**Kick-off: compact vacuum plasma cleaner for the bench**

University, electronics and medical laboratories want to clean and activate small parts with low-pressure plasma before bonding or coating. Floor-standing machines are too large for them. We plan a benchtop cleaner, 200 a year.

**Work**
- Three levels, each for work up to 160 x 190 mm, 35 mm high and 1.5 kg; 150 mm wafers are typical.
- At least 250 W into the plasma, adjustable, for up to 20 minutes at full power. The operator must see the glow.
- Two gases at once, each set between 60 and 250 sccm: oxygen, argon, nitrogen or hydrogen.
- Below 50 Pa within a minute of starting.

**What the laboratory has**
- One 220 V, 50/60 Hz, 10 A socket, which also feeds the pump.
- A pump of 16 m³/h and 550 W, with a KF25 hose (ISO 2861). We switch it.
- Gases and clean dry air at 0.4 to 0.6 MPa in 6 mm tube.
- A room at 5 to 40 °C.

**Limits**
- 600 mm in width, depth and height, with the door shut and without hoses and cords.
- 70 kg at most without the pump.
- Wherever chamber walls or door are of metal: a factor of two on yield under full vacuum. The open door bears 50 N pressed down on its free edge.
- No high voltage with the door open, the chamber at room pressure or the covers off. Loss of power or air must shut the chamber off from the pump. IEC 61010-1 applies.

**Cost:** 5,000 euros to make, without the pump.

**Shop:** we machine, weld, fold sheet, wire and test in house. Regular suppliers do castings, mouldings, coatings, springs, glass, technical ceramics, circuit boards, coils, rubber, extrusions and gears.

## Design

**What the brief loads**

Air pressure rules the structure. A door sealed on a 222 mm square takes 0.101 MPa x 222² = 5.0 kN. The pump moves 4.4 L/s, so a chamber of about 11 L needs at least 10.8/4.4 x ln(100,000/50) = 19 s to reach 50 Pa. The line may slow that a good deal within the minute. At full pump speed 100 sccm settles near 38 Pa and 250 sccm near 95 Pa, which suits a glow; both gases at 250 together settle near 190 Pa.

Three levels for work of 160 x 190 x 35 call for a chamber about 200 square. I take 200 x 200 x 270 inside.

**A square box, welded**

A quartz tube with electrodes outside keeps metal out of the plasma. But three levels 35 high with their plates stand about 121 tall, and with 160 of width the diagonal is already 200. The tube would be larger than that once rails are in, and it is fragile and dear. Milling the box from a solid aluminium block turns 10.8 L, or 29 kg, into chips. The cost aim decides for laser-cut 316 plate, TIG-welded, with only the front flange and the back's sealing lands milled afterwards.

Roof and floor are 6 mm. Their bending stress is about 0.4 x 0.101 x 200²/6² = 45 MPa, against a yield of some 205. The sides are 10 mm because they take blind M4 holes 7 mm deep; a through hole would be a leak. The back is 10 mm for the same reason.

The chamber stands low on the left, the generator beside it, the valve behind it and the controls on a deck above. With the generator under the chamber instead, its 102 mm would lift all the rest from 520 high to over 620, past the 600 limit.

**A door that the vacuum shuts**

The door is 15 mm milled 6061, with an 8 mm silicone cord in a dovetail 6 deep: 25% squeeze. Plain hinge pins would hold one edge off the flange and take part of the 5 kN. So each hinge arm has a slot square to the door, 2.1 mm longer than its 6 mm pin. The shut door stands 1.8 mm off on a gasket 2 mm proud, two magnet pairs hold it there, and the vacuum draws it flat. Slots under the arms' screws set it at assembly.

The window is 6 mm borosilicate, 80 across, over a 64 opening. Taken as supported only at its rim, it sees 1.2 x 0.101 x 40²/6² = 5.4 MPa, below the 7 MPa usually allowed for this glass.

**Getting a glow at every level**

One live plate with earthed walls would leave some levels in the shade of others. I stack four perforated aluminium plates, 4 mm thick at a pitch of 53, and drive them alternately. The lower three carry work and the top one is the counter-electrode. Two upright bars on the back wall carry the two polarities. Each level has a contact spring on one bar and a PTFE stop on the other, so all shelves are alike and fit any way round. They slide in PTFE rails. Each rail has one slotted end, because PTFE grows about 2.6 mm over the 216 between its screws at 100 K.

For power, 13.56 MHz needs a matching unit. At 40 kHz a half bridge and a ferrite transformer suffice, and the cost aim decides for that. Rectified 220 V gives the bridge about 155 V each way; 102 turns over 18 raise it to 880 V, or some 1,400 V with ringing before the gas lights: enough to light and hold a glow of 350 to 600 V. The generator is built into a hooded aluminium tray that slides out at the rear.

**Gas in at the front, out at the back**

Gas let in through the back wall would enter only 145 mm above the pump port and starve the front. A 6 mm tube therefore leads it to a tee at the mouth, and two drilled arms blow it across. A baffle in front of the port keeps the draw off the middle. Mass-flow controllers would be handier, but the cost aim decides for float meters with needle valves. Two solenoids shut the gases and a third vents the chamber, all on one aluminium manifold.

The isolation valve must shut by itself, so a spring closes it and air opens it. Shut, the spring gives about 220 N; room pressure under the 28.5 mm seal circle lifts with 64 N. At 0.4 MPa the 40 mm piston, less its 10 mm stem, gives 471 N against some 300 from the spring and 42 from air inside the bellows. The lift of 10 opens more at the seat than the 24 mm bore, but the gap round the 35 mm poppet in its 40 mm chamber is narrower and slows the pumping somewhat.

**Processes for 200 a year**

Pressing or casting tools for the large pieces would not pay back. The cabinet is 1.5 and 2 mm DC01, laser-cut, folded, welded and powder-coated. Fascia and top are one folded cover that hooks under a sill. Hinge bar, forks, arms and manifold are milled, valve parts turned, and PTFE insulators turned, milled or sawn. The feedthroughs' insulators are machinable ceramic, since PTFE would creep under their nuts. We buy touch panel, PLC, 24 V supply, contactors, flowmeters, solenoids, gauge, clamps, cores, fans and seals.

**Order of assembly**

1. Weld and coat the body; fit its feet.
2. Weld the chamber, mill its seal faces, electropolish it. Fit feedthroughs, bars, baffle, rails, gas tubes, hinge forks and manifold.
3. Slide the chamber in from the front and bolt it down. Fit flowmeters, mains filter and fan, then the generator from the rear.
4. Clamp on gauge tee and valve. Lower the wired deck and hang the valve's bracket from it.
5. Hang the door, set its arms on 1.8 mm shims, and put in the shelves.
6. Hook in the cover and screw on the rear panel.

**Check against the brief**

- Work area: met, 176 x 210. Height: met, 49 between plates and 42 under the contact springs.
- 1.5 kg a level: met; about 2 MPa in the plate through a row of holes, with the load at its middle, against a yield of some 50 for 5052 at 260 °C.
- Power: designed for 300 W, adjustable by a 0 to 10 V set point from the analogue module; to be tested.
- 20 minutes at full power: to be tested. I estimate the hottest shelf at up to 210 K above the room after 30 minutes. In a 40 °C room that is close to the 260 °C of PTFE, so long runs need a pause to cool. The contact springs press on the shelves, and their phosphor bronze loses its force well below such heat: they need a heat-resistant alloy such as Inconel X-750. A shelf that hot burns the hand that draws it out: after each run the controller therefore lets in air only to about half an atmosphere, which cools the shelves faster than vacuum and still holds the door with 2.5 kN. It lets in the rest after a set time, when they are cool. That time has to be found by a test of the hottest run before release; it lengthens the cycle.
- View of the glow: met, 64 mm clear.
- Gas: met for oxygen, argon and nitrogen by the meters' 50 to 500 sccm rating, with a correction for each gas. Hydrogen lifts the float less: it has half the viscosity of air, so the lowest mark stands for at least 2 x 50 = 100 sccm and 60 is missed. Gas A needs a second meter, ranged for hydrogen, and room for it on the front. Its place there has to be worked out, and how gas A is led through one meter at a time. An even glow with both gases at 250 sccm is to be tested. With two plain unions a user could connect oxygen and hydrogen together, and the mix can explode in the pump. Gas B's inlet is therefore a keyed coupling that takes only the plugs of argon and nitrogen tubes; oxygen and hydrogen take turns at gas A's union, with an argon or nitrogen purge between them. The brief doesn't bar that pair, so its author has still to agree.
- 50 Pa in a minute: to be tested; I expect about 30 s.
- Socket: met. Pump 4 A, generator 3 A at most and controls 0.5 A make 7.5 A of the 10; the inlet is wired for 9. A contactor switches the pump's socket.
- Pump, gas and air connections: met, one KF25 flange, two 6 mm unions and gas B's keyed coupling. In the box are its plugs, marked for the laboratory's argon and nitrogen tubes. An adapter that takes them at gas A's union has still to be added.
- Room of 5 to 40 °C: to be tested with the fans running.
- Size: met, 533 wide over air filter and feet, 515 deep from open needle knobs to pump flange, 520 high.
- Mass: estimated at 55 to 62 kg; to be weighed.
- Factor of two: met. The roof has 4.5. The back stays near 42 MPa even with stress tripled at its ports. The door, taken as 5.5 mm thick all over (its thinnest ring, under the window seal) and doubled for the opening, sees 94 MPa against some 275.
- Open door with 50 N: met. With its own 3 kg it pulls (50 x 296 + 30 x 158)/152 = 129 N at each hinge, and the pin bends at 31 MPa against a yield of some 205.
- Interlocks: door sensor, vacuum switch and rear-panel switch each cut the generator's supply or enable, and the cover can't come off before the rear panel. The spring valve shuts on loss of power or air. Both to be tested, as is IEC 61010-1.
- Cost: not costed; parts and hours have to be added up against the 5,000 euros before release. Welded plate, 40 kHz and float meters serve it.

One weak spot is left in service: several sockets on the inverter and interlock boards are alike, and only marker sleeves tell their leads apart. A crossed lead could bridge an interlock, so both boards need coded sockets that take only their own plugs. The interlock board alone has five leads of two wires; a series of sockets with enough codes, and both boards' layout for it, have to be worked out.

Not yet in the model that follows, and all hold up its release:
- hydrogen meter
- board plugs that can't be swapped
- contact springs that bear the heat
- adapter for gas A's union

design.py (build123d, millimetres) builds the pieces and their assembly, and ends with product, the parts list, where each made piece names the folder of its shop programs. Its other words: bodies: what moves as one, the first standing still; joins: how the copies of a body hold; joints: a tree, each at 0 in the pose drawn; stops: copies that meet at the end of a range; springs: their two ends; order: each copy with the way it comes from, and how far; show: about six seconds of the product at work; bends: pressed aside as the other moves; carries: the load of its use; yearly: how many are made in a year; spec: the ratings, loads, sizes and flows of such a product; drives: what moves each axis; tools: tool points with their payload; harnesses: wires and cables with their ends, holds and runs, cut to length. Part 1 of 6:

FILE: design.py
"""Benchtop vacuum plasma cleaner: 10.8 L chamber, four shelves, 300 W at 40 kHz, two gases, pump outside."""
from functools import cache
from math import cos, radians, sin, tan

from build123d import *


# ---- Cabinet. Heights count from its underside, depths from its front.
CAB_W, CAB_D, CAB_H = 524, 460, 490
CORNER_R, CHEEK_W, SEAM = 30, 32, 1
SKIN_T, FRAME_T, FLANGE_LEG, RELIEF = 1.5, 2, 20, 2
EDGE_BREAK = 0.3  # on cut edges that a hand meets; the panels are drawn without it
KNEE_H, LEAN = 320, 30  # the fascia leans back from the knee
PANEL_W = CAB_W - 2 * CHEEK_W
WALL_X = CAB_W / 2 - SKIN_T
RISE = CAB_H - KNEE_H
SETBACK, FASCIA_L = RISE * tan(radians(LEAN)), RISE / cos(radians(LEAN))
RIDGE_GAP = 2.5  # side flanges stop short of the ridge
SILL_DROP, SILL_L, SILL_LEG = 3.8, 16, 15  # the cover's lip lies on a sill under the knee
HOOK_L, HOOK_W, HOOK_DROP, HOOK_LEAD_IN = 9, 10, 13, (4, 1.5)  # the cover slides forward, and two hooks go under the sill
COVER_GAP, REAR_LIP = 1.5, 15  # the seams round the cover take up the scatter of welding, folding and powder
COVER_STUD_X, COVER_STEP, COVER_TAIL, HOOK_PLAY = -150, 10, 32, 0.7  # the cover's tail steps down under the rear panel's lip
FOOT_H, FOOT_D, FOOT_SOLE_D, FOOT_X, FOOT_Y = 30, 40, 31, 243, (38, 395)
FOOT_WEB, FOOT_WELL, FOOT_BUSH_D, FOOT_BUSH_FLANGE = 12, 15, 9, (16, 1.5)
BEARER_Y, BEARER_W, BEARER_H, BEARER_BRIM, BEARER_L = (85, 240, 395), 40, 30, 15, 512
BASE_LIP, BASE_TAIL = 15, 36
BEARER_TOP = FRAME_T + BEARER_H
EARTH_AT, EARTH_STUDS, REAR_STUD_AT = (-185, 318), (30, 0, 4, 1), (130, 55)
POST_X, POST_LEG, POST_H = 200, 27, CAB_H - COVER_TAIL  # the cover's tail stands on the posts
RIGHT_POST_LOW, PAIR_H, PAIR_OFF = 170, 165, (13, 6)  # the generator is unplugged there, and slides out under it
DECK_H, DECK_W, DECK_D, DECK_Y, DECK_EDGE_DROP = 295, 450, 324, 240, 12
SET_RANGE = 4  # slots in deck and valve bracket let both follow the rigid vacuum line
LEDGE_L, LEDGE_W, LEDGE_LEG, DECK_SCREW_X, DECK_SCREW_Y = 300, 55, 22, 215, 130
FAN_Y, FAN_H, FAN_SIZE, FAN_PITCH, FAN_T = 260, 210, 120, 105, 25
FAN_GUARD_WIRE, FAN_GUARD_PITCH = 1.6, 7
INTAKE_T, INTAKE_SKIRT, INTAKE_BARB, MAT_D, MAT_T = 8, 1, (20, 0.4, 2), 116, 6  # the filter opens from outside
VENT_W, VENT_PITCH, VENT_ROWS = 4, 8, (52, 52, 50, 46, 42, 34, 24)  # slot lengths from the middle row outward

# ---- Fascia, from the middle of the knee up the slope
SCREEN_S, SCREEN_W, SCREEN_H, SCREEN_PROUD, SCREEN_DEEP = 96, 200, 146, 5, 34
SCREEN_CUT, GLASS_W, GLASS_H, GLASS_Y = (192, 138), 154, 86, -3
SCREEN_R, SCREEN_RIM, SCREEN_FACE = 4, 2.5, SCREEN_PROUD - 0.5
LENS_AT, LENS_PITCH, LENS_D, LENS_T = (63, 60), 10, 3, 3
SCREEN_CLAMP_X, STOP_CLAMP_PITCH = 65, 7
STOP_AT, STOP_HOLE, STOP_TRAVEL = (175, 96), 22.3, 4  # IEC 60947-5-1 mounting hole
GUARD_D, GUARD_TOP_D, GUARD_H, GUARD_LOW, BUTTON_D, BUTTON_H = 48, 51, 44, 23, 38, 33

# ---- Flowmeters
METER_X, METER_AT_H, METER_W, METER_H, METER_T, METER_SUNK = (155, 205), 140, 25, 100, 25, 0.5
METER_PORT_Y, METER_STUD_D, METER_STUD_L, METER_BORE_Z, METER_BACK_T, METER_BOSS = 37.5, 14, 14, -9, 3, (18, 8)
FLOAT_D, FLOAT_Y, FLOAT_RISE, NEEDLE_PITCH, NEEDLE_TURNS = 3.8, -17.5, 42, 0.5, 4
FLOAT_BORE, FLOAT_BORE_TOP = 3.85, 4.05  # at the lower stop and at the outlet
NEEDLE_SEAT_D, NEEDLE_SEAT_Z, NEEDLE_STEM_D, NEEDLE_TIP_D, NEEDLE_L = 1, -12, 3.5, 0.97, 3  # the needle tapers 1:100
METER_ELBOW_TURNS = (65, 45, 65, 60)  # inlet and outlet of A, then of B
METER_BRACKET_W, METER_BRACKET_H, METER_BRACKET_BRIM, CHECK_VALVE_L = 80, 106, 12, 26

# ---- Rear panel, as seen from behind
REAR_SCREW_X, REAR_SCREW_H, REAR_SCREW_HOLE = 214, (25, 302, 470), 6
BULKHEAD_X, BULKHEAD_H, BULKHEAD_HOLE = (-177, -107, -37), 72, 12.2  # gas A, gas B, dry air
OUTLET_H, OUTLET_HOLE, OUTLET_PROUD = 200, 46, 28
INLET_AT, INLET_PITCH, INLET_CUT, INLET_PLUG_Y, ROCKER_Y = (93, 88), 40, (27.5, 47.5), 12.5, -16  # IEC 60320 C14
COUPLER_PINS = ((-7, -2), (0, 2), (7, -2))
PIN_GRIP = 0.02  # contacts and seats pinch their pins
SOCKET_AT, SOCKET_SIZE, SOCKET_PITCH, SOCKET_CUT = (172, 90), 50, 38, 41
LID_PIVOT, LID_OPEN = (0, 34, 9), 39

# ---- Chamber, about its axis
CH_X, CH_H, CH_SIZE, CH_DEPTH = -30, 150, 200, 270
FLANGE_W, FLANGE_H, FLANGE_T, FLANGE_R, FLANGE_PROUD = 276, 266, 15, 15, 3
FLANGE_CHAMFER, BEVEL, THREAD_BEVEL = 1, 0.5, 0.7
MOUTH_R = 3.5  # the cutter's corner
FLANGE_LEFT = -FLANGE_H / 2
FLANGE_RIGHT = FLANGE_LEFT + FLANGE_W
PLATE_T, SIDE_T, BACK_T = 6, 10, 10  # sides and back take blind threads
WALL_L = CH_DEPTH - FLANGE_T
CH_OUT_W, CH_OUT_H = CH_SIZE + 2 * SIDE_T, CH_SIZE + 2 * PLATE_T
CH_FOOT_L, CH_FOOT_W, CH_BOLT_X, CH_BOLT_HOLE, CH_COUNTERBORE = 264, 30, 121, 7, (14, 6)
WALL_SCREW_REACH, CH_EARTH_AT = 4, (-75, -70)
WELD_ROOM = 5  # left free for the fillets in the inside corners
GROOVE_DEEP, GROOVE_ANGLE = 3, 60  # the front vacuum seam fills a groove behind the mouth, below the faces that are milled after welding
LAND_DEEP, LAND_RIM, LAND_R = 0.5, 3, 7  # every seal on the back lies on a land that is milled after welding
LAND_T = BACK_T - LAND_DEEP
VAC_SWITCH_AT, VAC_SWITCH_FLATS, VAC_SWITCH_BASE, VAC_SWITCH_L, VAC_SWITCH_SEAL = (-88, 55), 24, 12, 36, (12, 2)
CH_FOOT_T = CH_H - CH_OUT_H / 2 - BEARER_TOP
MAGNET_D, MAGNET_BORE, MAGNET_SUNK, MAGNET_X, MAGNET_Y = 20, 9, 0.3, 130, 81
MAGNET_T, POT_WALL, POT_FLOOR = 6, 1.5, 1.5
MAGNET_POCKET, MAGNET_SCREW_REACH = (MAGNET_D + 0.3, MAGNET_T + MAGNET_SUNK), 4.5
SENSOR_X, SENSOR_D = 131, 12  # M12 x 1
SHELF_PITCH, SHELF_LOW, SHELF_SET_IN = 53, -84.5, 25
SHELF_Z = [SHELF_LOW + k * SHELF_PITCH for k in range(4)]
SHELF_W, SHELF_L, SHELF_T, SHELF_HOLE, SHELF_HOLE_PITCH, SHELF_HOLES = 184, 210, 4, 5, 12, (15, 17)
RAIL_L, RAIL_T, RAIL_SLOT, RAIL_SLOT_DEEP, RAIL_SCREW_Y, RAIL_SCREW_Z = 240, 12, 4.5, 5, 108, 9.5
RAIL_SPAN, TOP_RAIL_SPAN = (-12.5, 17.5), (-5.5, 16)
RAIL_FLARE, RAIL_SEAT_W, RAIL_SEAT_DEEP = (4, 1), 8, 5
RAIL_GROWTH = 2.5  # between its screws, 100 K above the wall
RAIL_SEAT_ENDS = (RAIL_SCREW_Y, RAIL_SCREW_Y - RAIL_GROWTH)  # over the hole, and as far in as the slot
RAIL_RELIEF = 3  # the lower edge on the wall is chamfered to pass the floor's weld
SLEEVE_D, SLEEVE_BORE, SLEEVE_HOLE, SLEEVE_PLAY = 6, 4.2, 6.2, 0.1  # screws clamp steel sleeves, and leave the PTFE unloaded
BUS_X, BUS_Z, BUS_W, BUS_H, BUS_T = 59, -5, 40, 184, 6
BUS_PAD_T, BUS_PAD_RIM, BUS_PAD_L, BUS_SCREW_Z = 8, 2, CH_SIZE + 2 * (BUS_Z - WELD_ROOM), 54
BUS_SPACER_D, BUS_SPACER_HOLE = 24, 25
BUSHING_D, BUSHING_HOLE, BUSHING_L, BUSHING_COLLAR_D, BUSHING_COLLAR_T, BUS_PAD_HOLE = 10, 10.5, 13.5, 18, 3, 12
RAIL_SLEEVE = (RAIL_T - RAIL_SEAT_DEEP, 8, 7.8)  # the stack that it passes, its whole length, its flange across
BUS_SLEEVE = (BUS_PAD_T + BUS_T + BUSHING_COLLAR_T, 21, 12)
CONTACT_W, CONTACT_T, CONTACT_SCREW_X, CONTACT_SCREW_Z, CONTACT_SPAN = 28, 0.7, 8, -7.5, (-12.5, 6)
SHELF_STOP_L, SHELF_STOP_STEP = CH_DEPTH - SHELF_SET_IN - SHELF_L - BUS_PAD_T - BUS_T, -3
CONTACT_LAP = SHELF_SET_IN + 4  # a shelf lies on its contact wherever the door can shut on it
CONTACT_BITE, CONTACT_RAMP, CONTACT_RAMP_L, CONTACT_BEND_R = 0.25, 24, 14, 1.5
CONTACT_DIP, CONTACT_TIP_W = (-3.5, 15), 8  # the leaf dips under the shelf, and tapers to its knee
FEED_HOLE, FEED_D, FEED_T, FEED_BORE, WALL_SEAL, COLLAR_SEAL = 14.2, 32, 12, 6.2, (19, 2.5), (9, 2.5)
FEED_SLEEVE_L = LAND_T + BUS_PAD_T - 1  # it ends short of the bus bar, also where the plate is rolled thin
ROD_D, ROD_COLLAR_D, ROD_COLLAR_T, ROD_FLATS, ROD_FLATS_H, ROD_THREAD_L = 6, 20, 7, 17, 4, 18
ROD_INNER_L = FEED_T + LAND_T + BUS_PAD_T + BUS_T + 10.5
GAS_TUBE_D, GAS_TUBE_WALL, GAS_Z, GAS_SET_IN = 6, 1, 91, 11
GAS_ARM_X, GAS_ARM_R, GAS_ARM_L, GAS_SOCKET = 96.5, 20, 162, 6
GAS_HOLE, GAS_HOLES = 1, (40, 76, 112, 148)
TEE_W, TEE_H, TEE_CHAMFER = 30, 10, 1
TEE_D = 25  # it reaches back to a pad that stands 6 behind the front seam
GAS_BORE, GAS_SOCKET_D = GAS_TUBE_D - 2 * GAS_TUBE_WALL, GAS_TUBE_D + 0.1
TEE_PAD_D, TEE_PAD_T, TEE_SCREW_PITCH, TEE_COUNTERBORE = 10, (CH_SIZE - TEE_H) / 2 - GAS_Z, 18, (6, 3.3)
GAS_PORT_SOCKET, GAS_PLUG_L, TEE_BRANCH = 6, 5, 3.5
BAFFLE_T, BAFFLE_GAP, BAFFLE_SCREW_Z, BAFFLE_SPACER_D = 2, 10, (29, -86), 8
BAFFLE_W, BAFFLE_NECK_W, BAFFLE_LOW, BAFFLE_STEP, BAFFLE_TOP, BLANK_R = 66, 44, -94, -12, 42, 3

# ---- Door and hinge
DOOR_T, DOOR_LIP, DOOR_RELIEF, DOOR_RELIEF_H = 15, 5, 12, 38
DOOR_OPEN, DOOR_MOST = 90, 180  # wide open, it lies on two rubber buffers
GASKET_SIZE, GASKET_R, GASKET_CORD = 222, 14, 8
DOVETAIL_W, DOVETAIL_DEEP, DOVETAIL_ANGLE, DOVETAIL_ENTRY = 14, 6, 60, 15
DOVETAIL_MOUTH = DOVETAIL_W - 2 * DOVETAIL_DEEP / tan(radians(DOVETAIL_ANGLE))
WINDOW_D = 64
PANE_D, PANE_T, PANE_SEAT, CUSHION_T, RING_D, RING_T, RING_PCD = 80, 6, 7.6, 2, 106, 4, 93
PANE_SEAT_D, WINDOW_SEAL, RING_SCREW_REACH = PANE_D + 0.5, (68, 2.5), 8
HINGE_REACH, HINGE_Z = 20, 76
# The arms' slots let the shut door stand 0.2 less off the flange than its gasket is proud, and let the vacuum draw it flat with some to spare
HINGE_FLOAT, HINGE_SPARE = GASKET_CORD - DOVETAIL_DEEP - 0.2, 0.3
PIN_AHEAD = (HINGE_FLOAT - HINGE_SPARE) / 2  # of the door's middle plane, under vacuum
HINGE_PIN, PIN_HEAD_D, PIN_GROOVE_D, PIN_CLIP_D, BUSH_FLANGE_D, BUSH_L = 6, 10, 5, 11, 12, 8
BUFFER_D, BUFFER_H, BUFFER_X, BUFFER_Z = 16, FLANGE_PROUD + 2 * PIN_AHEAD, -220, 60
BAR_W, BAR_H, BAR_T, BAR_SUNK = 27, 210, 15, 1
FORK_W, FORK_H, FORK_SCREW_Z, FORK_FLOOR = 14, 42, 11, PIN_AHEAD + DOOR_T / 2 + BAR_SUNK
FORK_NOTCH, FORK_COUNTERBORE, FORK_SCREW_REACH, ARM_SCREW_REACH = FORK_H + 0.2, (10, 5.5), 8.5, 8
ARM_H, ARM_FOOT_T, ARM_FOOT_H, BUSH_D, BUSH_FLANGE = 18, 5, 50, 8, 1
# The door is set on slots under hexagon heads, which an open spanner reaches from the front, between fork and foot
ARM_SCREW_Z, ARM_SET = 19, 1
FORK_GAP = ARM_H + 2 * BUSH_FLANGE + 0.3
DOOR_BOND_Z, DOOR_BOND_REACH = 44, 7  # the earth lead runs along the hinge's axis, between the forks

# ---- Vacuum line, ISO 2861 (KF): flange, recess, tube, bore, O-ring's bore
KF25, KF16 = (40, 26.2, 28, 24, 28), (30, 17.2, 20, 16, 18)
KF_RIM, KF_RECESS, KF_TAPER, KF_GAP, KF_LEG = 3, 2.5, 15, 3.9, 50
KF25_SOCKET, KF16_SOCKET = KF25[2] + 0.1, KF16[2] + 0.1  # a stub's seat for welding
STUB_L, OUTLET_LEG, OUTLET_SOCKET, CLAMP_W = 28, 58, 3, 16
CLAMP_LUG_T, CLAMP_LUG_H, CLAMP_EAR_D, CLAMP_RIVET_Y, CLAMP_LINK_T = 10, 11, 11, 7.5, 3
PORT_Z = OUTLET_H - 2 * KF_LEG - KF_GAP - CH_H
BACK_Y = CH_DEPTH - FLANGE_PROUD
VALVE_Y = CAB_D + OUTLET_PROUD - OUTLET_LEG
LINE_TEE_L = VALVE_Y - KF_LEG - BACK_Y - STUB_L - 2 * KF_GAP
LINE_TEE_D, LINE_TEE_BOSS, LINE_TEE_SEAT = 36, 28, 13
HOSE_D, HOSE_ROOT_D, HOSE_PITCH, HOSE_CUFF = 33, 28, 5, 16
HOSE_PATH = [(0, 0, HOSE_CUFF), (-6, -1, 55), (-21, -4, 123), (-50, -12, 243), (-79, -25, 328), (-130, -48, 461)]

# ---- Isolation valve, from its lower flange upward
VALVE_SIZE, VALVE_NECK, VALVE_SEAT, VALVE_TOP, VALVE_BORE, VALVE_LIFT, VALVE_BOLTS = 50, 22, 34, 90, 40, 10, 40
POPPET_D, POPPET_T, STEM_D, STEM_L, STEM_END, STEM_THREAD_L = 35, 7, 10, 83, 28, 11
POPPET_FLATS, POPPET_FLATS_H = 30, 3.5
RETAINER_D, RETAINER_ROOT_D, RETAINER_NOSE_D, RETAINER_SUNK, RETAINER_PROUD, RETAINER_SCREW_REACH = 27, 25.2, 18, 0.2, 1.5, 4.6
POPPET_SEAL, BONNET_SEAL, STEM_SEAL, PISTON_SEAL, HUB_SEAL = (26, 2.5), (42, 2), (10, 2), (35.5, 2.5), (6, 1)
STEM_BUSH_D, STEM_BUSH_L, STEM_HOLE, BREATHER_D, BREATHER_Y, BREATHER_CHANNEL = 12, 12, 10.2, 2, 8, (3, 1)
STEM_BUSH_FLANGE_D, HUB_GLAND, THRUST_WASHER = 15, (7.5, 1.4), (30, 16, 1.5)
STEM_BUSH_RECESS = (STEM_BUSH_FLANGE_D + 0.2, BUSH_FLANGE)
BELLOWS_D, BELLOWS_BORE, BONNET_T, BONNET_SPIGOT = 28, 18, 10, 3
WELD_NECK_D, WELD_NECK_H, WELD_LIP_T = 25, 3, 0.5
BELLOWS_L = VALVE_TOP - BONNET_SPIGOT - VALVE_SEAT - POPPET_T - 2 * WELD_NECK_H
CYLINDER_D, CYLINDER_H, CYLINDER_FLOOR, AIR_PORT, STEM_GLAND = 48, 56, 14, (-12, 7), (13.5, 2.6)
PISTON_D, PISTON_T, PISTON_BORE, PISTON_HUB_D, PISTON_HUB_H = 39.6, 14, 6.1, 23, 3
PISTON_SEAL_Z, PISTON_GLAND, GUIDE_Z, GUIDE_RING = 4, (35.6, 3.3), 10, (37, 4)
AIR_WAY, AIR_RISER_D, AIR_RISER_X, FITTING_REACH, VALVE_SCREW_REACH, VALVE_MOUNT_REACH = (4.2, 18), 4, 9, 4, 6, 5
CAP_THREAD, CAP_THREAD_L, CAP_H, SPRING_D, SPRING_WIRE, SPRING_L = 42, 9, 28, 30, 3.2, 46
CAP_BOSS_D, CAP_POCKET_D, CAP_SPANNER_PITCH, CAP_SPANNER_HOLE, CAP_BREATHER_D, CAP_BREATHER_Y = 15, 32, 38, (4, 3), 1.5, 15
VALVE_MOUNT_X, VALVE_MOUNT_Z, BRACKET_T, BRACKET_SCREW_X, PILOT_X = 19, 55, 3, (-42, 42), 115
AIR_ELBOW_H, AIR_ELBOW_REACH = 10, 20
BRACKET_FOOT_W, BRACKET_EDGE, BRACKET_KNEE_X, BRACKET_R, PILOT_PAD = 56, 10, 50, 10, 20

# ---- Gas manifold, on the chamber's back about the gas port
STATION_PITCH, MANIFOLD_W, MANIFOLD_LOW, MANIFOLD_TOP, MANIFOLD_T = 34, 100, -15, 20, 28
STATION_X = (0, -STATION_PITCH, STATION_PITCH)  # gas A, gas B, vent
ORIFICE, CAVITY_D, CAVITY_DEEP, SEAT_H, GALLERY_Z, MANIFOLD_PORT_Z, PLUNGER_LIFT = 2.5, 16, 9, 1, 6, 12, 1
MANIFOLD_SCREWS, MANIFOLD_COUNTERBORE, MANIFOLD_SCREW_REACH, MANIFOLD_SEAL = (STATION_PITCH, 20, 2, 2), (8, 2.5), 4.5, (8, 2)
SEAT_D, CAVITY_THREAD_L, RISER_D, RISER_Y, INLET_WAY, GALLERY, GALLERY_PLUG_REACH = 3.2, 6.5, 3, 5.5, (4, 16.5), (5, 52), 8
SOLENOID_SEAL, SOLENOID_COLLAR = (18, 1.5), (24, 1.5)
TUBE_D, CLIP_H, ROOF_CLIP_Y, FLANK_CLIP_Y, FLANK_CLIP_Z = 6, 7, 190, (115, 50), (20, 42)
G18, G18_PITCH, G18_REACH, G18_DEEP = 9.73, 0.907, 6, 8  # ISO 228 G1/8

# ---- Generator, about the middle of its underside
GEN_X, GEN_W, GEN_L, GEN_H, GEN_T, GEN_EAR_X, GEN_EAR_W, GEN_LIP = 182, 136, 290, 100, 2, 60, 16, 16
GEN_EAR_Y = BEARER_Y[2] - BEARER_Y[1]
KEEPER_D, KEEPER_HEAD_D, KEEPER_HEAD_T, KEEPER_PLAY = 8, 13, 1.5, 0.4
KEEPER_H = GEN_T + KEEPER_PLAY + KEEPER_HEAD_T
HOOD_SCREWS = (100, GEN_L - 20, 2, 2)
GEN_TIE_AT, GEN_TONGUE_W = (-48, 75), 20
GEN_FAN_AT, GEN_FAN_SIZE, GEN_FAN_PITCH = (34, 59), 60, 50
GEN_GLANDS, GEN_STUDS = ((-45, 46), (-45, 76), (-21, 76)), ((-50, 60), (-50, 100))  # output, control, mains; earth, output's return
GLAND_D, GLAND_HOLE, GLAND_BORE, GLAND_L, GLAND_THREAD_L = 12, 12.2, 5.8, 18, 8  # EN 62444 M12 x 1.5
SINK_X, SINK_W, SINK_H, SINK_L, SINK_BASE, SINK_FIN, SINK_FINS, SINK_SCREW_Y = 36, 30, 70, 130, 8, 2, 9, (-50, -5)
INVERTER_W, INVERTER_L, INVERTER_Y, INVERTER_HOLES, BOARD_T, STANDOFF_L = 100, 140, -35, (86, 126, 2, 2), 1.6, 10
INVERTER_X = SINK_X - 0.5 - INVERTER_W / 2
BOARD_R, BOARD_HOLE = 2, 4.3
FET_Y, FET_Z, FET_PAD_T, FET_SCREW_REACH, SINK_SCREW_REACH = (-20, 20), 31.5, 2, 5, 6  # the pads keep live copper 3 from the earthed sink
FET_LEG_PITCH, FET_LEG_Z, FET_LEG_HOLE = 5.45, 2.7, 1.5  # JEDEC TO-247
FET_LEG_X = SINK_X - FET_PAD_T - FET_LEG_Z - INVERTER_X
# Sockets on a board: reference and place
INVERTER_PLUGS = {"mains": ("J1", -6, 44), "choke": ("J2", 40, 2), "control": ("J3", -36, 53), "fan": ("J4", -29, -63), "cut-out": ("J5", -31, 15),
                  "primary": ("J6", -4, 11), "line choke": ("J7", 42, 44)}
LINE_CHOKE_AT, LINE_CHOKE_PITCH, LINE_CHOKE_FOOT = (-31, -124), 60, (70, 1)  # EI 48 x 16 in a channel frame
LINE_CORE, LINE_COIL, LINE_TONGUE = (50, 18, 42), (31, 31, 24), 16
CORE_W, CORE_H, CORE_T, CORE_LEG, CORE_WINDOW, CORE_YOKE = 55, 27.5, 21, 17, 37.5, 9  # IEC 63093-8 E55/28/21
CORE_X, CORE_Y, STRAP_PITCH, BOBBIN_WALL, BOBBIN_SLOT = 20, (106, 60), 78, 1.2, 14
PRIMARY_BUILD, BARRIER_T, SECONDARY_BUILD, WRAP_T, CHOKE_GAP = 3.7, 1, 2.8, 0.5, 2
MARGIN, TAPE_T = 4, 0.1  # tape at both ends of each winding gives 9 of creepage round the barrier, from the mains to the output
CUT_OUT_Y, CUT_OUT_L, CUT_OUT_H, CUT_OUT_TAB_T = 5, 22, 4.5, 1

# ---- Controls, about the middle of the deck's top
DIN_L, DIN_W, DIN_H, DIN_Y, DIN_SCREW_X = 410, 35, 7.5, -35, (-195, 0, 195)  # EN 60715
DUCT_L, DUCT_W, DUCT_H, DUCT_LID_T, DUCT_Y, DUCT_SCREW_X = 390, 25, 40, 1.2, (-132, 62), (-150, 150)
BREAKER_X, CONTACTOR_X, TERMINAL_X, TERMINAL_W, SUPPLY_X, PLC_X, ANALOGUE_X = -166, (-136, -114), -95, 6.2, -16, 78, 145.5
END_STOP_W = 8
CLAMP_DROP, CLAMP_DEEP, COIL_CLAMP_Z, BRIDGE_DEEP = 9, 8, 54, 12
# Units on the rail: width, length, shoulder's height, nose's length, height, clamps a side
DIN_SIZES = {"Breaker": (36, 82, 44, 45, 66, 2), "Contactor": (18, 82, 44, 45, 62, 2), "Terminal": (TERMINAL_W, 56, 34, 20, 40, 1),
             "Power supply": (52.5, 90, 34, 45, 54, 7), "Controller": (90, 100, 56, 70, 77, 16), "Analogue module": (45, 100, 56, 70, 77, 8)}
DIN_SIZES["Earth terminal"] = DIN_SIZES["Terminal"]
INTERLOCK_AT, INTERLOCK_W, INTERLOCK_L, INTERLOCK_HOLES = (115, 120), 160, 64, (74, 52, 3, 2)
INTERLOCK_PLUGS = {
    "supply": ("J1", -55, -22), "coils": ("J2", -40, -22), "inputs": ("J3", -20, -22), "outputs": ("J4", 20, -22), "analogue": ("J5", 50, -22),
    "stop": ("J6", 73, 0), "fan": ("J7", 58, 26), "generator": ("J8", 30, 26), "pilot": ("J9", -30, 26), "switch": ("J10", -50, 26),
    "door": ("J11", -64, 22), "valves": ("J12", -64, 6), "gauge": ("J13", -64, -11), "vacuum": ("J14", -15, 26),
}
DECK_GROMMETS, DECK_HOLE = ((-160, 115), (-20, 115)), 28  # mains, control
FILTER_X, FILTER_PITCH, SWITCH_H, SWITCH_SET_IN, SWITCH_PITCH = -204, 76, 400, 19, 22
FILTER_SIZE, FILTER_BLOCK, FILTER_TAB_Z = (60, 40, 28), (30, 18, 6), 16
TIE_SIZE, TIE_H, LUG_T = 13, 3.2, 0.8
SCREEN_PORT, SCREEN_POWER = (-60, 40), (30, 40)

# ---- Standard parts. By thread: pitch, clearance hole, nut's flats and height, washer's bore, outside and thickness
PITCH = {3: 0.5, 4: 0.7, 5: 0.8, 6: 1, G18: G18_PITCH}
CLEAR = {3: 3.4, 4: 4.5, 5: 5.5, 6: 6.6}
COUNTERSINK = {4: 9}
NUT = {3: (5.5, 2.4), 4: (7, 3.2), 5: (8, 4.7), 6: (10, 5.2)}
LOCK_COLLAR = {4: (6.6, 5.6, 5), 6: (9.4, 8, 7)}  # across at its foot and top, the nut's whole height
WASHER = {4: (4.3, 9, 0.8), 5: (5.3, 10, 1), 6: (6.4, 12, 1.6)}
SERRATED = {4: (4.3, 8, 0.5), 5: (5.3, 10, 0.6)}
CONICAL = {6: (6.4, 14, 1.5)}
CAP_HEAD = {3: (5.5, 2.5), 4: (7, 3), 5: (8.5, 4), 6: (10, 5)}  # across, key
HEX_HEAD = {5: (8, 3.5)}  # flats, high
PAN_HEAD = {3: (5.6, 2.4), 4: (8, 3.1), 5: (9.5, 3.7)}  # across, high
CLINCH = {3: (4.2, 6.3, 1.5), 4: (5.4, 7.9, 2), 5: (6.4, 8.7, 2), 6: (8.7, 11, 4)}  # hole, body, height
STANDOFF_D, SCREW_VENT = 7.1, 1

CUT = Mode.SUBTRACT
ABOVE = (Align.CENTER, Align.CENTER, Align.MIN)
BELOW = (Align.CENTER, Align.CENTER, Align.MAX)
UP, DOWN, FRONT, BACK, LEFT, RIGHT = [0, 0, 1], [0, 0, -1], [0, -1, 0], [0, 1, 0], [-1, 0, 0], [1, 0, 0]

# ---- Frames. A turn is named for the way that it points a piece's z; its y then points up.
TO_FRONT, TO_BACK, TO_RIGHT, TO_LEFT, FLIP = Rot(90, 0, 0), Rot(90, 180, 0), Rot(90, 90, 0), Rot(90, -90, 0), Rot(0, 180, 0)
CABINET = Pos(0, 0, FOOT_H)
KNEE = CABINET * Pos(0, 0, KNEE_H)
SLOPE = Rot(90 - LEAN, 0, 0)
FASCIA = KNEE * SLOPE
REAR = CABINET * Pos(0, CAB_D, 0) * TO_BACK
CHAMBER = CABINET * Pos(CH_X, -FLANGE_PROUD, CH_H)
MOUTH = CHAMBER * TO_FRONT
WALLS = CHAMBER * Pos(0, FLANGE_T + WALL_L / 2, 0)
BACK_IN = CHAMBER * Pos(0, CH_DEPTH, 0) * TO_FRONT
BACK_OUT = CHAMBER * Pos(0, CH_DEPTH + BACK_T, 0) * TO_BACK
VAC_SWITCH = BACK_IN * Pos(*VAC_SWITCH_AT, -LAND_T) * FLIP
GAS_TEE = CHAMBER * Pos(0, GAS_SET_IN, GAS_Z) * TO_FRONT
HINGE = CHAMBER * Pos(FLANGE_LEFT - HINGE_REACH, -DOOR_T / 2 - PIN_AHEAD, 0)
HINGE_BAR = MOUTH * Pos(FLANGE_LEFT, 0, -BAR_SUNK)
SWUNG = HINGE * Rot(0, 0, -DOOR_OPEN)
DOOR = SWUNG * HINGE.inverse() * MOUTH
PANE = DOOR * Pos(0, 0, DOOR_T - PANE_SEAT)
SENSOR_AT = MOUTH * Pos(SENSOR_X, 0, -MAGNET_SUNK)
PORT = CHAMBER * Pos(0, CH_DEPTH + STUB_L, PORT_Z) * TO_BACK
LINE_TEE = PORT * Pos(0, 0, KF_GAP + LINE_TEE_L / 2)
ELBOW = LINE_TEE * Pos(0, 0, LINE_TEE_L / 2 + KF_GAP)
GAUGE_PORT = LINE_TEE * Pos(LINE_TEE_SEAT + STUB_L, 0, 0) * Rot(0, 90, 0)
VALVE = CABINET * Pos(CH_X, VALVE_Y, OUTLET_H - KF_LEG)
CYLINDER = VALVE * Pos(0, 0, VALVE_TOP + BONNET_T)
POPPET = VALVE * Pos(0, 0, VALVE_SEAT)
BELLOWS = POPPET * Pos(0, 0, POPPET_T + WELD_NECK_H)
PISTON = POPPET * Pos(0, 0, STEM_L)
OUTLET = REAR * Pos(-CH_X, OUTLET_H, OUTLET_PROUD)
BRACKET = VALVE * Pos(0, -VALVE_SIZE / 2, 0) * TO_FRONT
PILOT_Z = VALVE_TOP + BONNET_T + AIR_PORT[1]
PILOT = BRACKET * Pos(PILOT_X, PILOT_Z, 0) * FLIP
BRACKET_SCREW_Z = DECK_H - DECK_EDGE_DROP - OUTLET_H + KF_LEG
MANIFOLD = BACK_OUT * Pos(0, GAS_Z, -LAND_DEEP)
GENERATOR = CABINET * Pos(GEN_X, BEARER_Y[1], BEARER_TOP)
SINK = GENERATOR * Pos(SINK_X, INVERTER_Y, GEN_T)
DECK = CABINET * Pos(0, DECK_Y, DECK_H)
DIN = DECK * Pos(0, DIN_Y, DIN_H)
INVERTER = GENERATOR * Pos(INVERTER_X, INVERTER_Y, STANDOFF_L)
INTERLOCK = DECK * Pos(*INTERLOCK_AT, STANDOFF_L - SKIN_T)
FAN = CABINET * Pos(WALL_X, FAN_Y, FAN_H) * TO_LEFT
INTAKE = CABINET * Pos(-CAB_W / 2, FAN_Y, FAN_H) * TO_LEFT
GEN_FAN = GENERATOR * Pos(GEN_FAN_AT[0], GEN_T - GEN_L / 2, GEN_FAN_AT[1]) * TO_BACK
SCREEN, STOP = FASCIA * Pos(0, SCREEN_S), FASCIA * Pos(*STOP_AT)
INLET, SOCKET = REAR * Pos(*INLET_AT), REAR * Pos(*SOCKET_AT)
SWITCH = CABINET * Pos(-POST_X, CAB_D - SKIN_T, SWITCH_H) * TO_RIGHT
FILTER = CABINET * Pos(FILTER_X, BEARER_Y[2], BEARER_TOP)
REAR_BEARER = CABINET * Pos(0, BEARER_Y[2], BEARER_TOP)
LEFT_WALL = CABINET * Pos(-WALL_X, 0, 0) * TO_RIGHT
LEFT_POST, RIGHT_POST = (CABINET * Pos(x, CAB_D - SKIN_T - POST_LEG + 9) * turn for x, turn in ((-POST_X, TO_RIGHT), (POST_X, TO_LEFT)))
RIGHT_POST_BACK = CABINET * Pos(REAR_SCREW_X, CAB_D - 2 * SKIN_T) * TO_FRONT
HOOD, ROOF = GENERATOR * Pos(0, 0, GEN_H + SKIN_T), CHAMBER * Pos(0, 0, CH_OUT_H / 2)
GEN_TONGUE = GENERATOR * Pos(*GEN_TIE_AT, GEN_H - GEN_T) * FLIP
FRONT_LID = DECK * Pos(0, DUCT_Y[0], DUCT_H + DUCT_LID_T)
UNDER_DECK, DECK_EDGE = DECK * Pos(0, 0, -SKIN_T) * FLIP, DECK * Pos(0, DECK_D / 2, -DECK_EDGE_DROP) * TO_BACK
METERS = [CABINET * Pos(x, METER_SUNK, METER_AT_H) * TO_FRONT for x in METER_X]
BULKHEADS = [REAR * Pos(x, BULKHEAD_H) for x in BULKHEAD_X]
BUSES = [BACK_IN * Pos(x, BUS_Z) for x in (-BUS_X, BUS_X)]
FEEDS = [bus * Pos(0, 0, -LAND_T) * FLIP for bus in BUSES]
SHELVES = [CHAMBER * Pos(0, SHELF_SET_IN + SHELF_L / 2, z - SHELF_T / 2) for z in SHELF_Z]
STATIONS = [MANIFOLD * Pos(x, 0, MANIFOLD_T) for x in STATION_X]
LINE_CHOKE = GENERATOR * Pos(*LINE_CHOKE_AT, GEN_T)
CORES = [GENERATOR * Pos(CORE_X, y, GEN_T + CORE_H) for y in CORE_Y]  # transformer, choke
KF25_JOINTS = [
    face * Pos(0, 0, KF_GAP / 2)
    for face in (LINE_TEE * Rot(180, 0, 0) * Pos(0, 0, LINE_TEE_L / 2), ELBOW * Rot(180, 0, 0), VALVE * FLIP, OUTLET)
]
KF16_JOINT = GAUGE_PORT * Pos(0, 0, KF_GAP / 2) * Rot(0, 0, -90)


# ---- Features that many pieces share

def outline(points, plane=Plane.XY):
    """A polygon; a third number rounds that corner."""
    with BuildSketch(plane) as sketch:
        Polygon(*[p[:2] for p in points], align=None)
        for x, y, radius in (p for p in points if len(p) == 3):
            fillet(sketch.vertices().sort_by_distance((x, y, 0))[0], radius)
    return sketch.sketch


def folded(points, t, plane=Plane.XY, r=None):
    """Section of bent sheet: one face runs through the points, the metal lies to their left, the inside radius is r or t."""
    r, line = r or t, [Vector(p) for p in points]
    lefts = [(b - a).normalized().rotate(Axis.Z, 90) for a, b in zip(line, line[1:])]
    near, far = [points[0]], [tuple(line[0] + lefts[0] * t)[:2]]
    for corner, a, b in zip(line[1:], lefts, lefts[1:]):
        other, turns_left = corner + (a + b) * (t / (1 + a.dot(b))), a.cross(b).Z > 0
        near.append((corner.X, corner.Y, r + t if turns_left else r))
        far.append((other.X, other.Y, r if turns_left else r + t))
    return outline([*near, points[-1], tuple(line[-1] + lefts[-1] * t)[:2], *far[::-1]], plane)


def turned(profile):
    """A solid of revolution about z from points (radius, z)."""
    with BuildPart() as part:
        revolve(outline(profile, Plane.XZ), Axis.Z)
    return part.part


def tube(outside, bore, z0, z1):
    return turned([(bore / 2, z0), (outside / 2, z0), (outside / 2, z1), (bore / 2, z1)])


def hexagon(flats, z0, z1):
    with BuildPart() as part:
        with BuildSketch(Plane.XY.offset(z0)):
            RegularPolygon(flats / 2, 6, major_radius=False)
        extrude(amount=z1 - z0)
    return part.part


def block(x0, x1, y0, y1, z0, z1, mode=Mode.ADD):
    with Locations((min(x0, x1), min(y0, y1), min(z0, z1))):
        Box(abs(x1 - x0), abs(y1 - y0), abs(z1 - z0), align=Align.MIN, mode=mode)


def bore(places, d, depth):
    """Flat-bottomed holes, each down from its place."""
    with Locations(*places):
        Cylinder(d / 2, depth, align=BELOW, mode=CUT)


def tapped(d, reach):
    """Tap drill, and the depths of thread and hole, for a screw that reaches so far in: the thread runs on past the tip, and the drill past the thread."""
    return round(d - PITCH[d], 1), round(reach + 1.7 * PITCH[d], 1), round(reach + 3.4 * PITCH[d], 1)


def drill(places, d, depth):
    """Blind holes that end in the drill's point, each down from its place."""
    hole = turned([(0, 0), (d / 2, 0), (d / 2, -depth), (0, -depth - d / 2 * tan(radians(20)))])
    with Locations(*places):
        add(hole, mode=CUT)


def tap(places, d, reach):
    core, thread, drilled = tapped(d, reach)
    drill(places, core, drilled)
    bore(places, d, thread)


def lead_in(places, d, size=BEVEL):
    """Chamfers the mouths of holes."""
    with Locations(*places):
        Cone(d / 2, d / 2 + size, size, align=BELOW, mode=CUT)


def gland(ring_bore, cord):
    """Outside, inside and depth of the groove for an O-ring between two faces, squeezed 24%."""
    return ring_bore + 2.8 * cord, ring_bore, 0.76 * cord


def in_groove(ring):
    """The middle of that O-ring, from the face in which its groove is cut."""
    return Pos(0, 0, -gland(*ring)[2] / 2)


def face_groove(places, ring):
    outside, inside, depth = gland(*ring)
    groove = tube(outside, inside, -depth, 0)
    with Locations(*places):
        add(groove, mode=CUT)


def grid(frame, x_pitch, y_pitch, x_count, y_count):
    return [frame * place for place in GridLocations(x_pitch, y_pitch, x_count, y_count).local_locations]


def within(frames, places):
    return [frame * place for frame in frames for place in places]


def lifted(places, z, turn=Location()):
    return [place * Pos(0, 0, z) * turn for place in places]


# ---- Cabinet

def cheek_wall_top(turn):
    """Height at which the shell meets the cheek cap, so many degrees round a front corner."""
    y = CORNER_R * (1 - cos(radians(turn)))
    drop = SKIN_T * (sin(radians(LEAN)) * cos(radians(turn)) ** 2 + sin(radians(turn)) ** 2 / sin(radians(LEAN)))
    return KNEE_H + y / tan(radians(LEAN)) - drop


def make_shell():
    half = CAB_W / 2
    with BuildPart() as corner:
        sections = []
        for turn in range(0, 91, 10):
            radial = Plane((half - CORNER_R, CORNER_R, 0), Vector(0, -1).rotate(Axis.Z, turn), Vector(-1, 0).rotate(Axis.Z, turn))
            low, inner, outer = cheek_wall_top(turn), CORNER_R - 4, CORNER_R + 2
            sections.append(outline([(inner, low), (outer, low), (outer, CAB_H), (inner, CAB_H)], radial))
        loft(sections)
    with BuildPart() as part:
        wrap = [(-PANEL_W / 2, CAB_D), (-half, CAB_D), (-half, 0), (half, 0), (half, CAB_D), (PANEL_W / 2, CAB_D)]
        extrude(folded(wrap, SKIN_T, r=CORNER_R - SKIN_T), CAB_H - 1)
        # The top edge follows the underside of the cheek caps.
        under = CAB_H - SKIN_T
        ridge = CORNER_R + (under - cheek_wall_top(90)) * tan(radians(LEAN))
        above = [(CORNER_R, cheek_wall_top(90)), (ridge, under, SKIN_T), (CAB_D + 1, under), (CAB_D + 1, CAB_H), (CORNER_R, CAB_H)]
        extrude(outline(above, Plane.YZ), CAB_W, both=True, mode=CUT)
        add([corner.part, corner.part.mirror(Plane.YZ)], mode=CUT)
        block(CORNER_R - half, half - CORNER_R, -1, 4, cheek_wall_top(0), CAB_H, CUT)
        block(-PANEL_W / 2, PANEL_W / 2, -1, 4, KNEE_H - SILL_DROP, CAB_H, CUT)
        with BuildSketch(Plane.XZ):
            with Locations((CH_X + (FLANGE_LEFT + FLANGE_RIGHT) / 2, CH_H)):
                RectangleRounded(FLANGE_W + 2 * SEAM, FLANGE_H + 2 * SEAM, FLANGE_R + SEAM)
            with Locations((CH_X + FLANGE_LEFT, CH_H)):
                Rectangle(2 * (BAR_W + SEAM), BAR_H + 2 * SEAM)
            with Locations(*[(x, METER_AT_H) for x in METER_X]):
                Rectangle(METER_W + SEAM, METER_H + SEAM)
        extrude(amount=-SKIN_T, mode=CUT)
        with BuildSketch(Plane.YZ):  # air slots in both walls
            for row in range(1 - len(VENT_ROWS), len(VENT_ROWS)):
                length = VENT_ROWS[abs(row)]
                with Locations((FAN_Y, FAN_H + row * VENT_PITCH)), GridLocations(length + VENT_W, 0, 2, 1):
                    SlotOverall(length, VENT_W)
        extrude(amount=CAB_W, both=True, mode=CUT)
        for x, turn, d in ((half, TO_RIGHT, 4), (-half, TO_LEFT, CLINCH[4][0])):  # the fan's flush studs and the filter's nuts
            bore(grid(Pos(x, FAN_Y, FAN_H) * turn, FAN_PITCH, FAN_PITCH, 2, 2), d, SKIN_T)
    return part.part


def make_sill():
    """Angle behind the shell's front, flush with its top edge."""
    with BuildPart() as part:
        extrude(folded([(SILL_LEG, 0), (0, 0), (0, -SILL_LEG)], SKIN_T, Plane.YZ), PANEL_W / 2, both=True)
    return part.part


def side_flanges(x, inward, start, end):
    """The two flanges along one side of fascia and top, mitred at the ridge; from start up the slope to the depth end."""
    section = [(x + 4 * inward, 0), (x, 0), (x, -FLANGE_LEG)][::inward]
    with BuildPart() as part:
        extrude(folded(section, SKIN_T, Plane(SLOPE * Pos(0, FASCIA_L - RIDGE_GAP) * TO_FRONT)), FASCIA_L - RIDGE_GAP - start)
        extrude(folded(section, SKIN_T, Plane(Pos(0, end, RISE) * TO_FRONT)), end - SETBACK - RIDGE_GAP)
        root, back = 2 * SKIN_T, RIDGE_GAP + FLANGE_LEG * tan(radians(45 - LEAN / 2))
        on_slope = [(SLOPE * Pos(0, FASCIA_L - s, -deep)).position for s, deep in ((RIDGE_GAP, root), (back, root + FLANGE_LEG))]
        mitre = [*[(p.Y, p.Z) for p in on_slope], (SETBACK + back, RISE - 2 * FLANGE_LEG)]
        mitre += [(SETBACK + back, RISE - root - FLANGE_LEG), (SETBACK + RIDGE_GAP, RISE - root), (SETBACK, RISE)]
        extrude(outline(mitre, Plane.YZ.offset(x)), 2 * SKIN_T, both=True, mode=CUT)
    return part.part


@cache
def make_right_cheek_cap():
    root, round_x = 2 * SKIN_T, CHEEK_W - CORNER_R
    nose = CORNER_R / sin(radians(LEAN))
    with BuildPart() as part:
        extrude(folded([(CAB_D, RISE), (SETBACK, RISE), (0, 0)], SKIN_T, Plane.YZ.offset(root)), CHEEK_W - root)
        with BuildSketch(Plane(SLOPE)), Locations((round_x, nose)):
            Rectangle(CHEEK_W, nose + 1, align=(Align.MIN, Align.MAX))
            Ellipse(CORNER_R, nose, mode=CUT)
        extrude(amount=-SKIN_T, mode=CUT)
        with BuildSketch(Plane.XY.offset(RISE)), Locations((round_x, CAB_D - CORNER_R)):
            Rectangle(CHEEK_W, CHEEK_W, align=Align.MIN)
            Circle(CORNER_R, mode=CUT)
        extrude(amount=-SKIN_T, mode=CUT)
        add(side_flanges(0, 1, 0.1, CAB_D - SKIN_T - 0.1))
    return part.part


def make_left_cheek_cap():
    with BuildPart() as part:
        mirror(make_right_cheek_cap(), Plane.YZ)
    return part.part

def make_cover():
    half, rear, end = PANEL_W / 2 - COVER_GAP, CAB_D - SKIN_T, CAB_D - REAR_LIP - COVER_GAP
    flat, throat, under = half - 2 * SKIN_T, SKIN_T + SILL_LEG + SEAM, -SILL_DROP - SKIN_T - HOOK_PLAY
    tip, heel, root = throat - HOOK_L, throat + HOOK_W, HOOK_W
    hook = [(throat, root), (throat, under), (tip + HOOK_LEAD_IN[0], under), (tip, under - HOOK_LEAD_IN[1]), (tip, -HOOK_DROP, RELIEF),
            (heel, -HOOK_DROP, RELIEF), (heel, root)]
    with BuildPart() as part:
        lip = [(-SILL_DROP * tan(radians(LEAN)), -SILL_DROP), (SILL_L, -SILL_DROP)]
        tail = [(rear, RISE - COVER_TAIL), (rear, RISE - COVER_STEP), (end, RISE - COVER_STEP)]
        extrude(folded([*tail, (end, RISE), (SETBACK, RISE), *lip], SKIN_T, Plane.YZ), flat, both=True)
        for side in (-1, 1):
            with BuildPart(mode=Mode.PRIVATE) as flanges:
                add(side_flanges(side * half, -side, 1, end - 2 * SKIN_T - 0.5))
                clear = [(SLOPE * Pos(0, s, -deep)).position for s, deep in ((1, 3), (14, 3 + FLANGE_LEG), (0, 3 + FLANGE_LEG), (0, 3))]
                extrude(outline([(p.Y, p.Z) for p in clear], Plane.YZ), CAB_W, both=True, mode=CUT)
            add(flanges.part)
            extrude(outline(hook, Plane.YZ.offset(side * half)), -side * SKIN_T)
        bore(grid(Pos(0, rear, REAR_SCREW_H[2] - KNEE_H) * TO_BACK, REAR_SCREW_X, 0, 3, 1), CLINCH[5][0], SKIN_T)
        with BuildSketch(Plane(SLOPE)):
            with Locations((0, SCREEN_S)):
                Rectangle(*SCREEN_CUT)
            with Locations(STOP_AT):
                Circle(STOP_HOLE / 2)
        extrude(amount=-SKIN_T, mode=CUT)
        bore([Pos(COVER_STUD_X, rear, REAR_SCREW_H[2] - KNEE_H) * TO_BACK], 4, SKIN_T)  # bonding stud
    return part.part


REAR_SCREWS = [(x, h) for x in (-REAR_SCREW_X, REAR_SCREW_X) for h in REAR_SCREW_H] + [(0, REAR_SCREW_H[0]), (0, REAR_SCREW_H[2])]
TAIL_SCREWS = [(x, REAR_SCREW_H[0]) for x in (-REAR_SCREW_X, 0)]


def make_rear_panel():
    """Its top edge is folded forward, flush with cover and cheeks."""
    with BuildPart() as part:
        extrude(folded([(CAB_H, -REAR_LIP), (CAB_H, 0), (0, 0)], SKIN_T, Plane.YZ), PANEL_W / 2 - SEAM, both=True)
        with BuildSketch(), Locations(INLET_AT):
            RectangleRounded(*INLET_CUT, 1)
        extrude(amount=-SKIN_T, mode=CUT)
        bore(REAR_SCREWS, REAR_SCREW_HOLE, SKIN_T)
        bore([(x, BULKHEAD_H) for x in BULKHEAD_X], BULKHEAD_HOLE, SKIN_T)
        bore([(-CH_X, OUTLET_H)], OUTLET_HOLE, SKIN_T)
        bore([SOCKET_AT], SOCKET_CUT, SKIN_T)
        bore(grid(Pos(*INLET_AT), INLET_PITCH, 0, 2, 1) + grid(Pos(*SOCKET_AT), SOCKET_PITCH, SOCKET_PITCH, 2, 2), CLINCH[3][0], SKIN_T)
    return part.part


FEET = [Pos(x, y) for x in (-FOOT_X, FOOT_X) for y in FOOT_Y]
EARTHS = grid(Pos(*EARTH_AT), *EARTH_STUDS)  # to the deck, the inlet, the rear panel, the chamber


def make_base():
    """A tray: the shell is spot-welded to its front and side lips, and the rear panel is screwed to its tail."""
    inset, rear, middle = SKIN_T + 0.1, CAB_D - SKIN_T, Pos(0, CAB_D / 2)
    half_w, half_d, bend = CAB_W / 2, CAB_D / 2, 2 * FRAME_T
    # Each lip: its turn from the rear, reach from the middle, both ends and height
    lips = [(0, half_d - SKIN_T, -POST_X, PANEL_W / 2, BASE_TAIL), (180, half_d - inset, CORNER_R - half_w, half_w - CORNER_R, BASE_LIP),
            *[(turn, half_w - inset, CORNER_R - half_d, half_d - CORNER_R, BASE_LIP) for turn in (90, 270)]]
    with BuildPart() as part:
        with BuildSketch(), Locations(middle):
            RectangleRounded(CAB_W - 2 * inset, CAB_D - 2 * inset, CORNER_R - inset)
        extrude(amount=FRAME_T)
        for turn, reach, start, end, high in lips:
            edge = middle * Rot(0, 0, turn) * Pos(0, reach)
            with Locations(edge):
                block(start, end, -bend - 1, 1, 0, FRAME_T, CUT)
            lip = folded([(-bend - 2, 0), (0, 0), (0, high)], FRAME_T, Plane.YZ.offset((start + end) / 2))
            extrude(edge * lip, (end - start) / 2 - RELIEF, both=True)
        bore([Pos(-x, rear, h) * TO_BACK for x, h in TAIL_SCREWS], CLINCH[5][0], FRAME_T)
        bore(lifted(FEET, FRAME_T), CLINCH[6][0], FRAME_T)
        bore(lifted(EARTHS, FRAME_T), 5, FRAME_T)
    return part.part


def make_bearer():
    """Hat section across the base; all three carry the holes for chamber, generator and filter."""
    half, brim = BEARER_W / 2, BEARER_W / 2 + BEARER_BRIM
    with BuildPart() as part:
        hat = [(brim, FRAME_T), (half, FRAME_T), (half, BEARER_H), (-half, BEARER_H), (-half, FRAME_T), (-brim, FRAME_T)]
        extrude(folded(hat, FRAME_T, Plane.YZ), BEARER_L / 2, both=True)
        bore(grid(Pos(CH_X, 0, BEARER_H), 2 * CH_BOLT_X, 0, 2, 1), CLINCH[6][0], FRAME_T)
        bore(grid(Pos(GEN_X, 0, BEARER_H), 2 * GEN_EAR_X, 0, 2, 1), CLINCH[4][0], FRAME_T)
        bore(grid(Pos(FILTER_X, 0, BEARER_H), FILTER_PITCH, 0, 2, 1), CLINCH[4][0], FRAME_T)
    return part.part


def rear_post(low):
    """The right-hand angle behind the shell's rear edge, from that height up."""
    width = PANEL_W / 2 + CHEEK_W - CORNER_R - POST_X
    with BuildPart() as part:
        extrude(folded([(width, 0), (0, 0), (0, -POST_LEG)], SKIN_T, Plane.XY.offset(low)), POST_H - low)
        bore([Pos(REAR_SCREW_X - POST_X, 0, h) * TO_BACK for h in REAR_SCREW_H if low < h < POST_H], CLINCH[5][0], SKIN_T)
    return part.part


def make_right_rear_post():
    return rear_post(RIGHT_POST_LOW)


SWITCH_SCREWS = grid(Pos(-SWITCH_SET_IN, 0), 0, SWITCH_PITCH, 1, 2)


def make_left_rear_post():
    with BuildPart() as part:
        mirror(rear_post(FRAME_T), Plane.YZ)
        bore([Pos(0, 0, SWITCH_H) * TO_RIGHT * place for place in SWITCH_SCREWS], CLINCH[3][0], SKIN_T)
    return part.part


def make_deck_ledge():
    with BuildPart() as part:
        extrude(folded([(0, -LEDGE_LEG), (0, 0), (-LEDGE_W, 0)], FRAME_T, Plane.XZ), LEDGE_L / 2, both=True)
        bore(grid(Pos(DECK_SCREW_X - WALL_X, 0), 0, 2 * DECK_SCREW_Y, 1, 2), CLINCH[4][0], FRAME_T)
    return part.part


def make_meter_bracket():
    pitch, deep = METER_X[1] - METER_X[0], METER_SUNK + METER_T - SKIN_T
    half, brim = METER_BRACKET_W / 2, METER_BRACKET_W / 2 + METER_BRACKET_BRIM
    with BuildPart() as part:
        hat = [(-brim, 0), (-half, 0), (-half, deep), (half, deep), (half, 0), (brim, 0)]
        extrude(folded(hat, SKIN_T), METER_BRACKET_H / 2, both=True)
        bore(grid(Pos(0, deep, 0) * TO_FRONT, pitch, 2 * METER_PORT_Y, 2, 2), METER_STUD_D + 0.5, SKIN_T)
    return part.part


DECK_SCREWS = grid(Pos(), 2 * DECK_SCREW_X, 2 * DECK_SCREW_Y, 2, 2)
DIN_SCREWS = [Pos(x, DIN_Y) for x in DIN_SCREW_X]
DUCT_SCREWS = [Pos(x, y) for y in DUCT_Y for x in DUCT_SCREW_X]
BRACKET_SCREWS = [Pos(CH_X + x, DECK_D / 2, -DECK_EDGE_DROP) * TO_BACK for x in BRACKET_SCREW_X]
INTERLOCK_POSTS = grid(Pos(*INTERLOCK_AT), *INTERLOCK_HOLES)
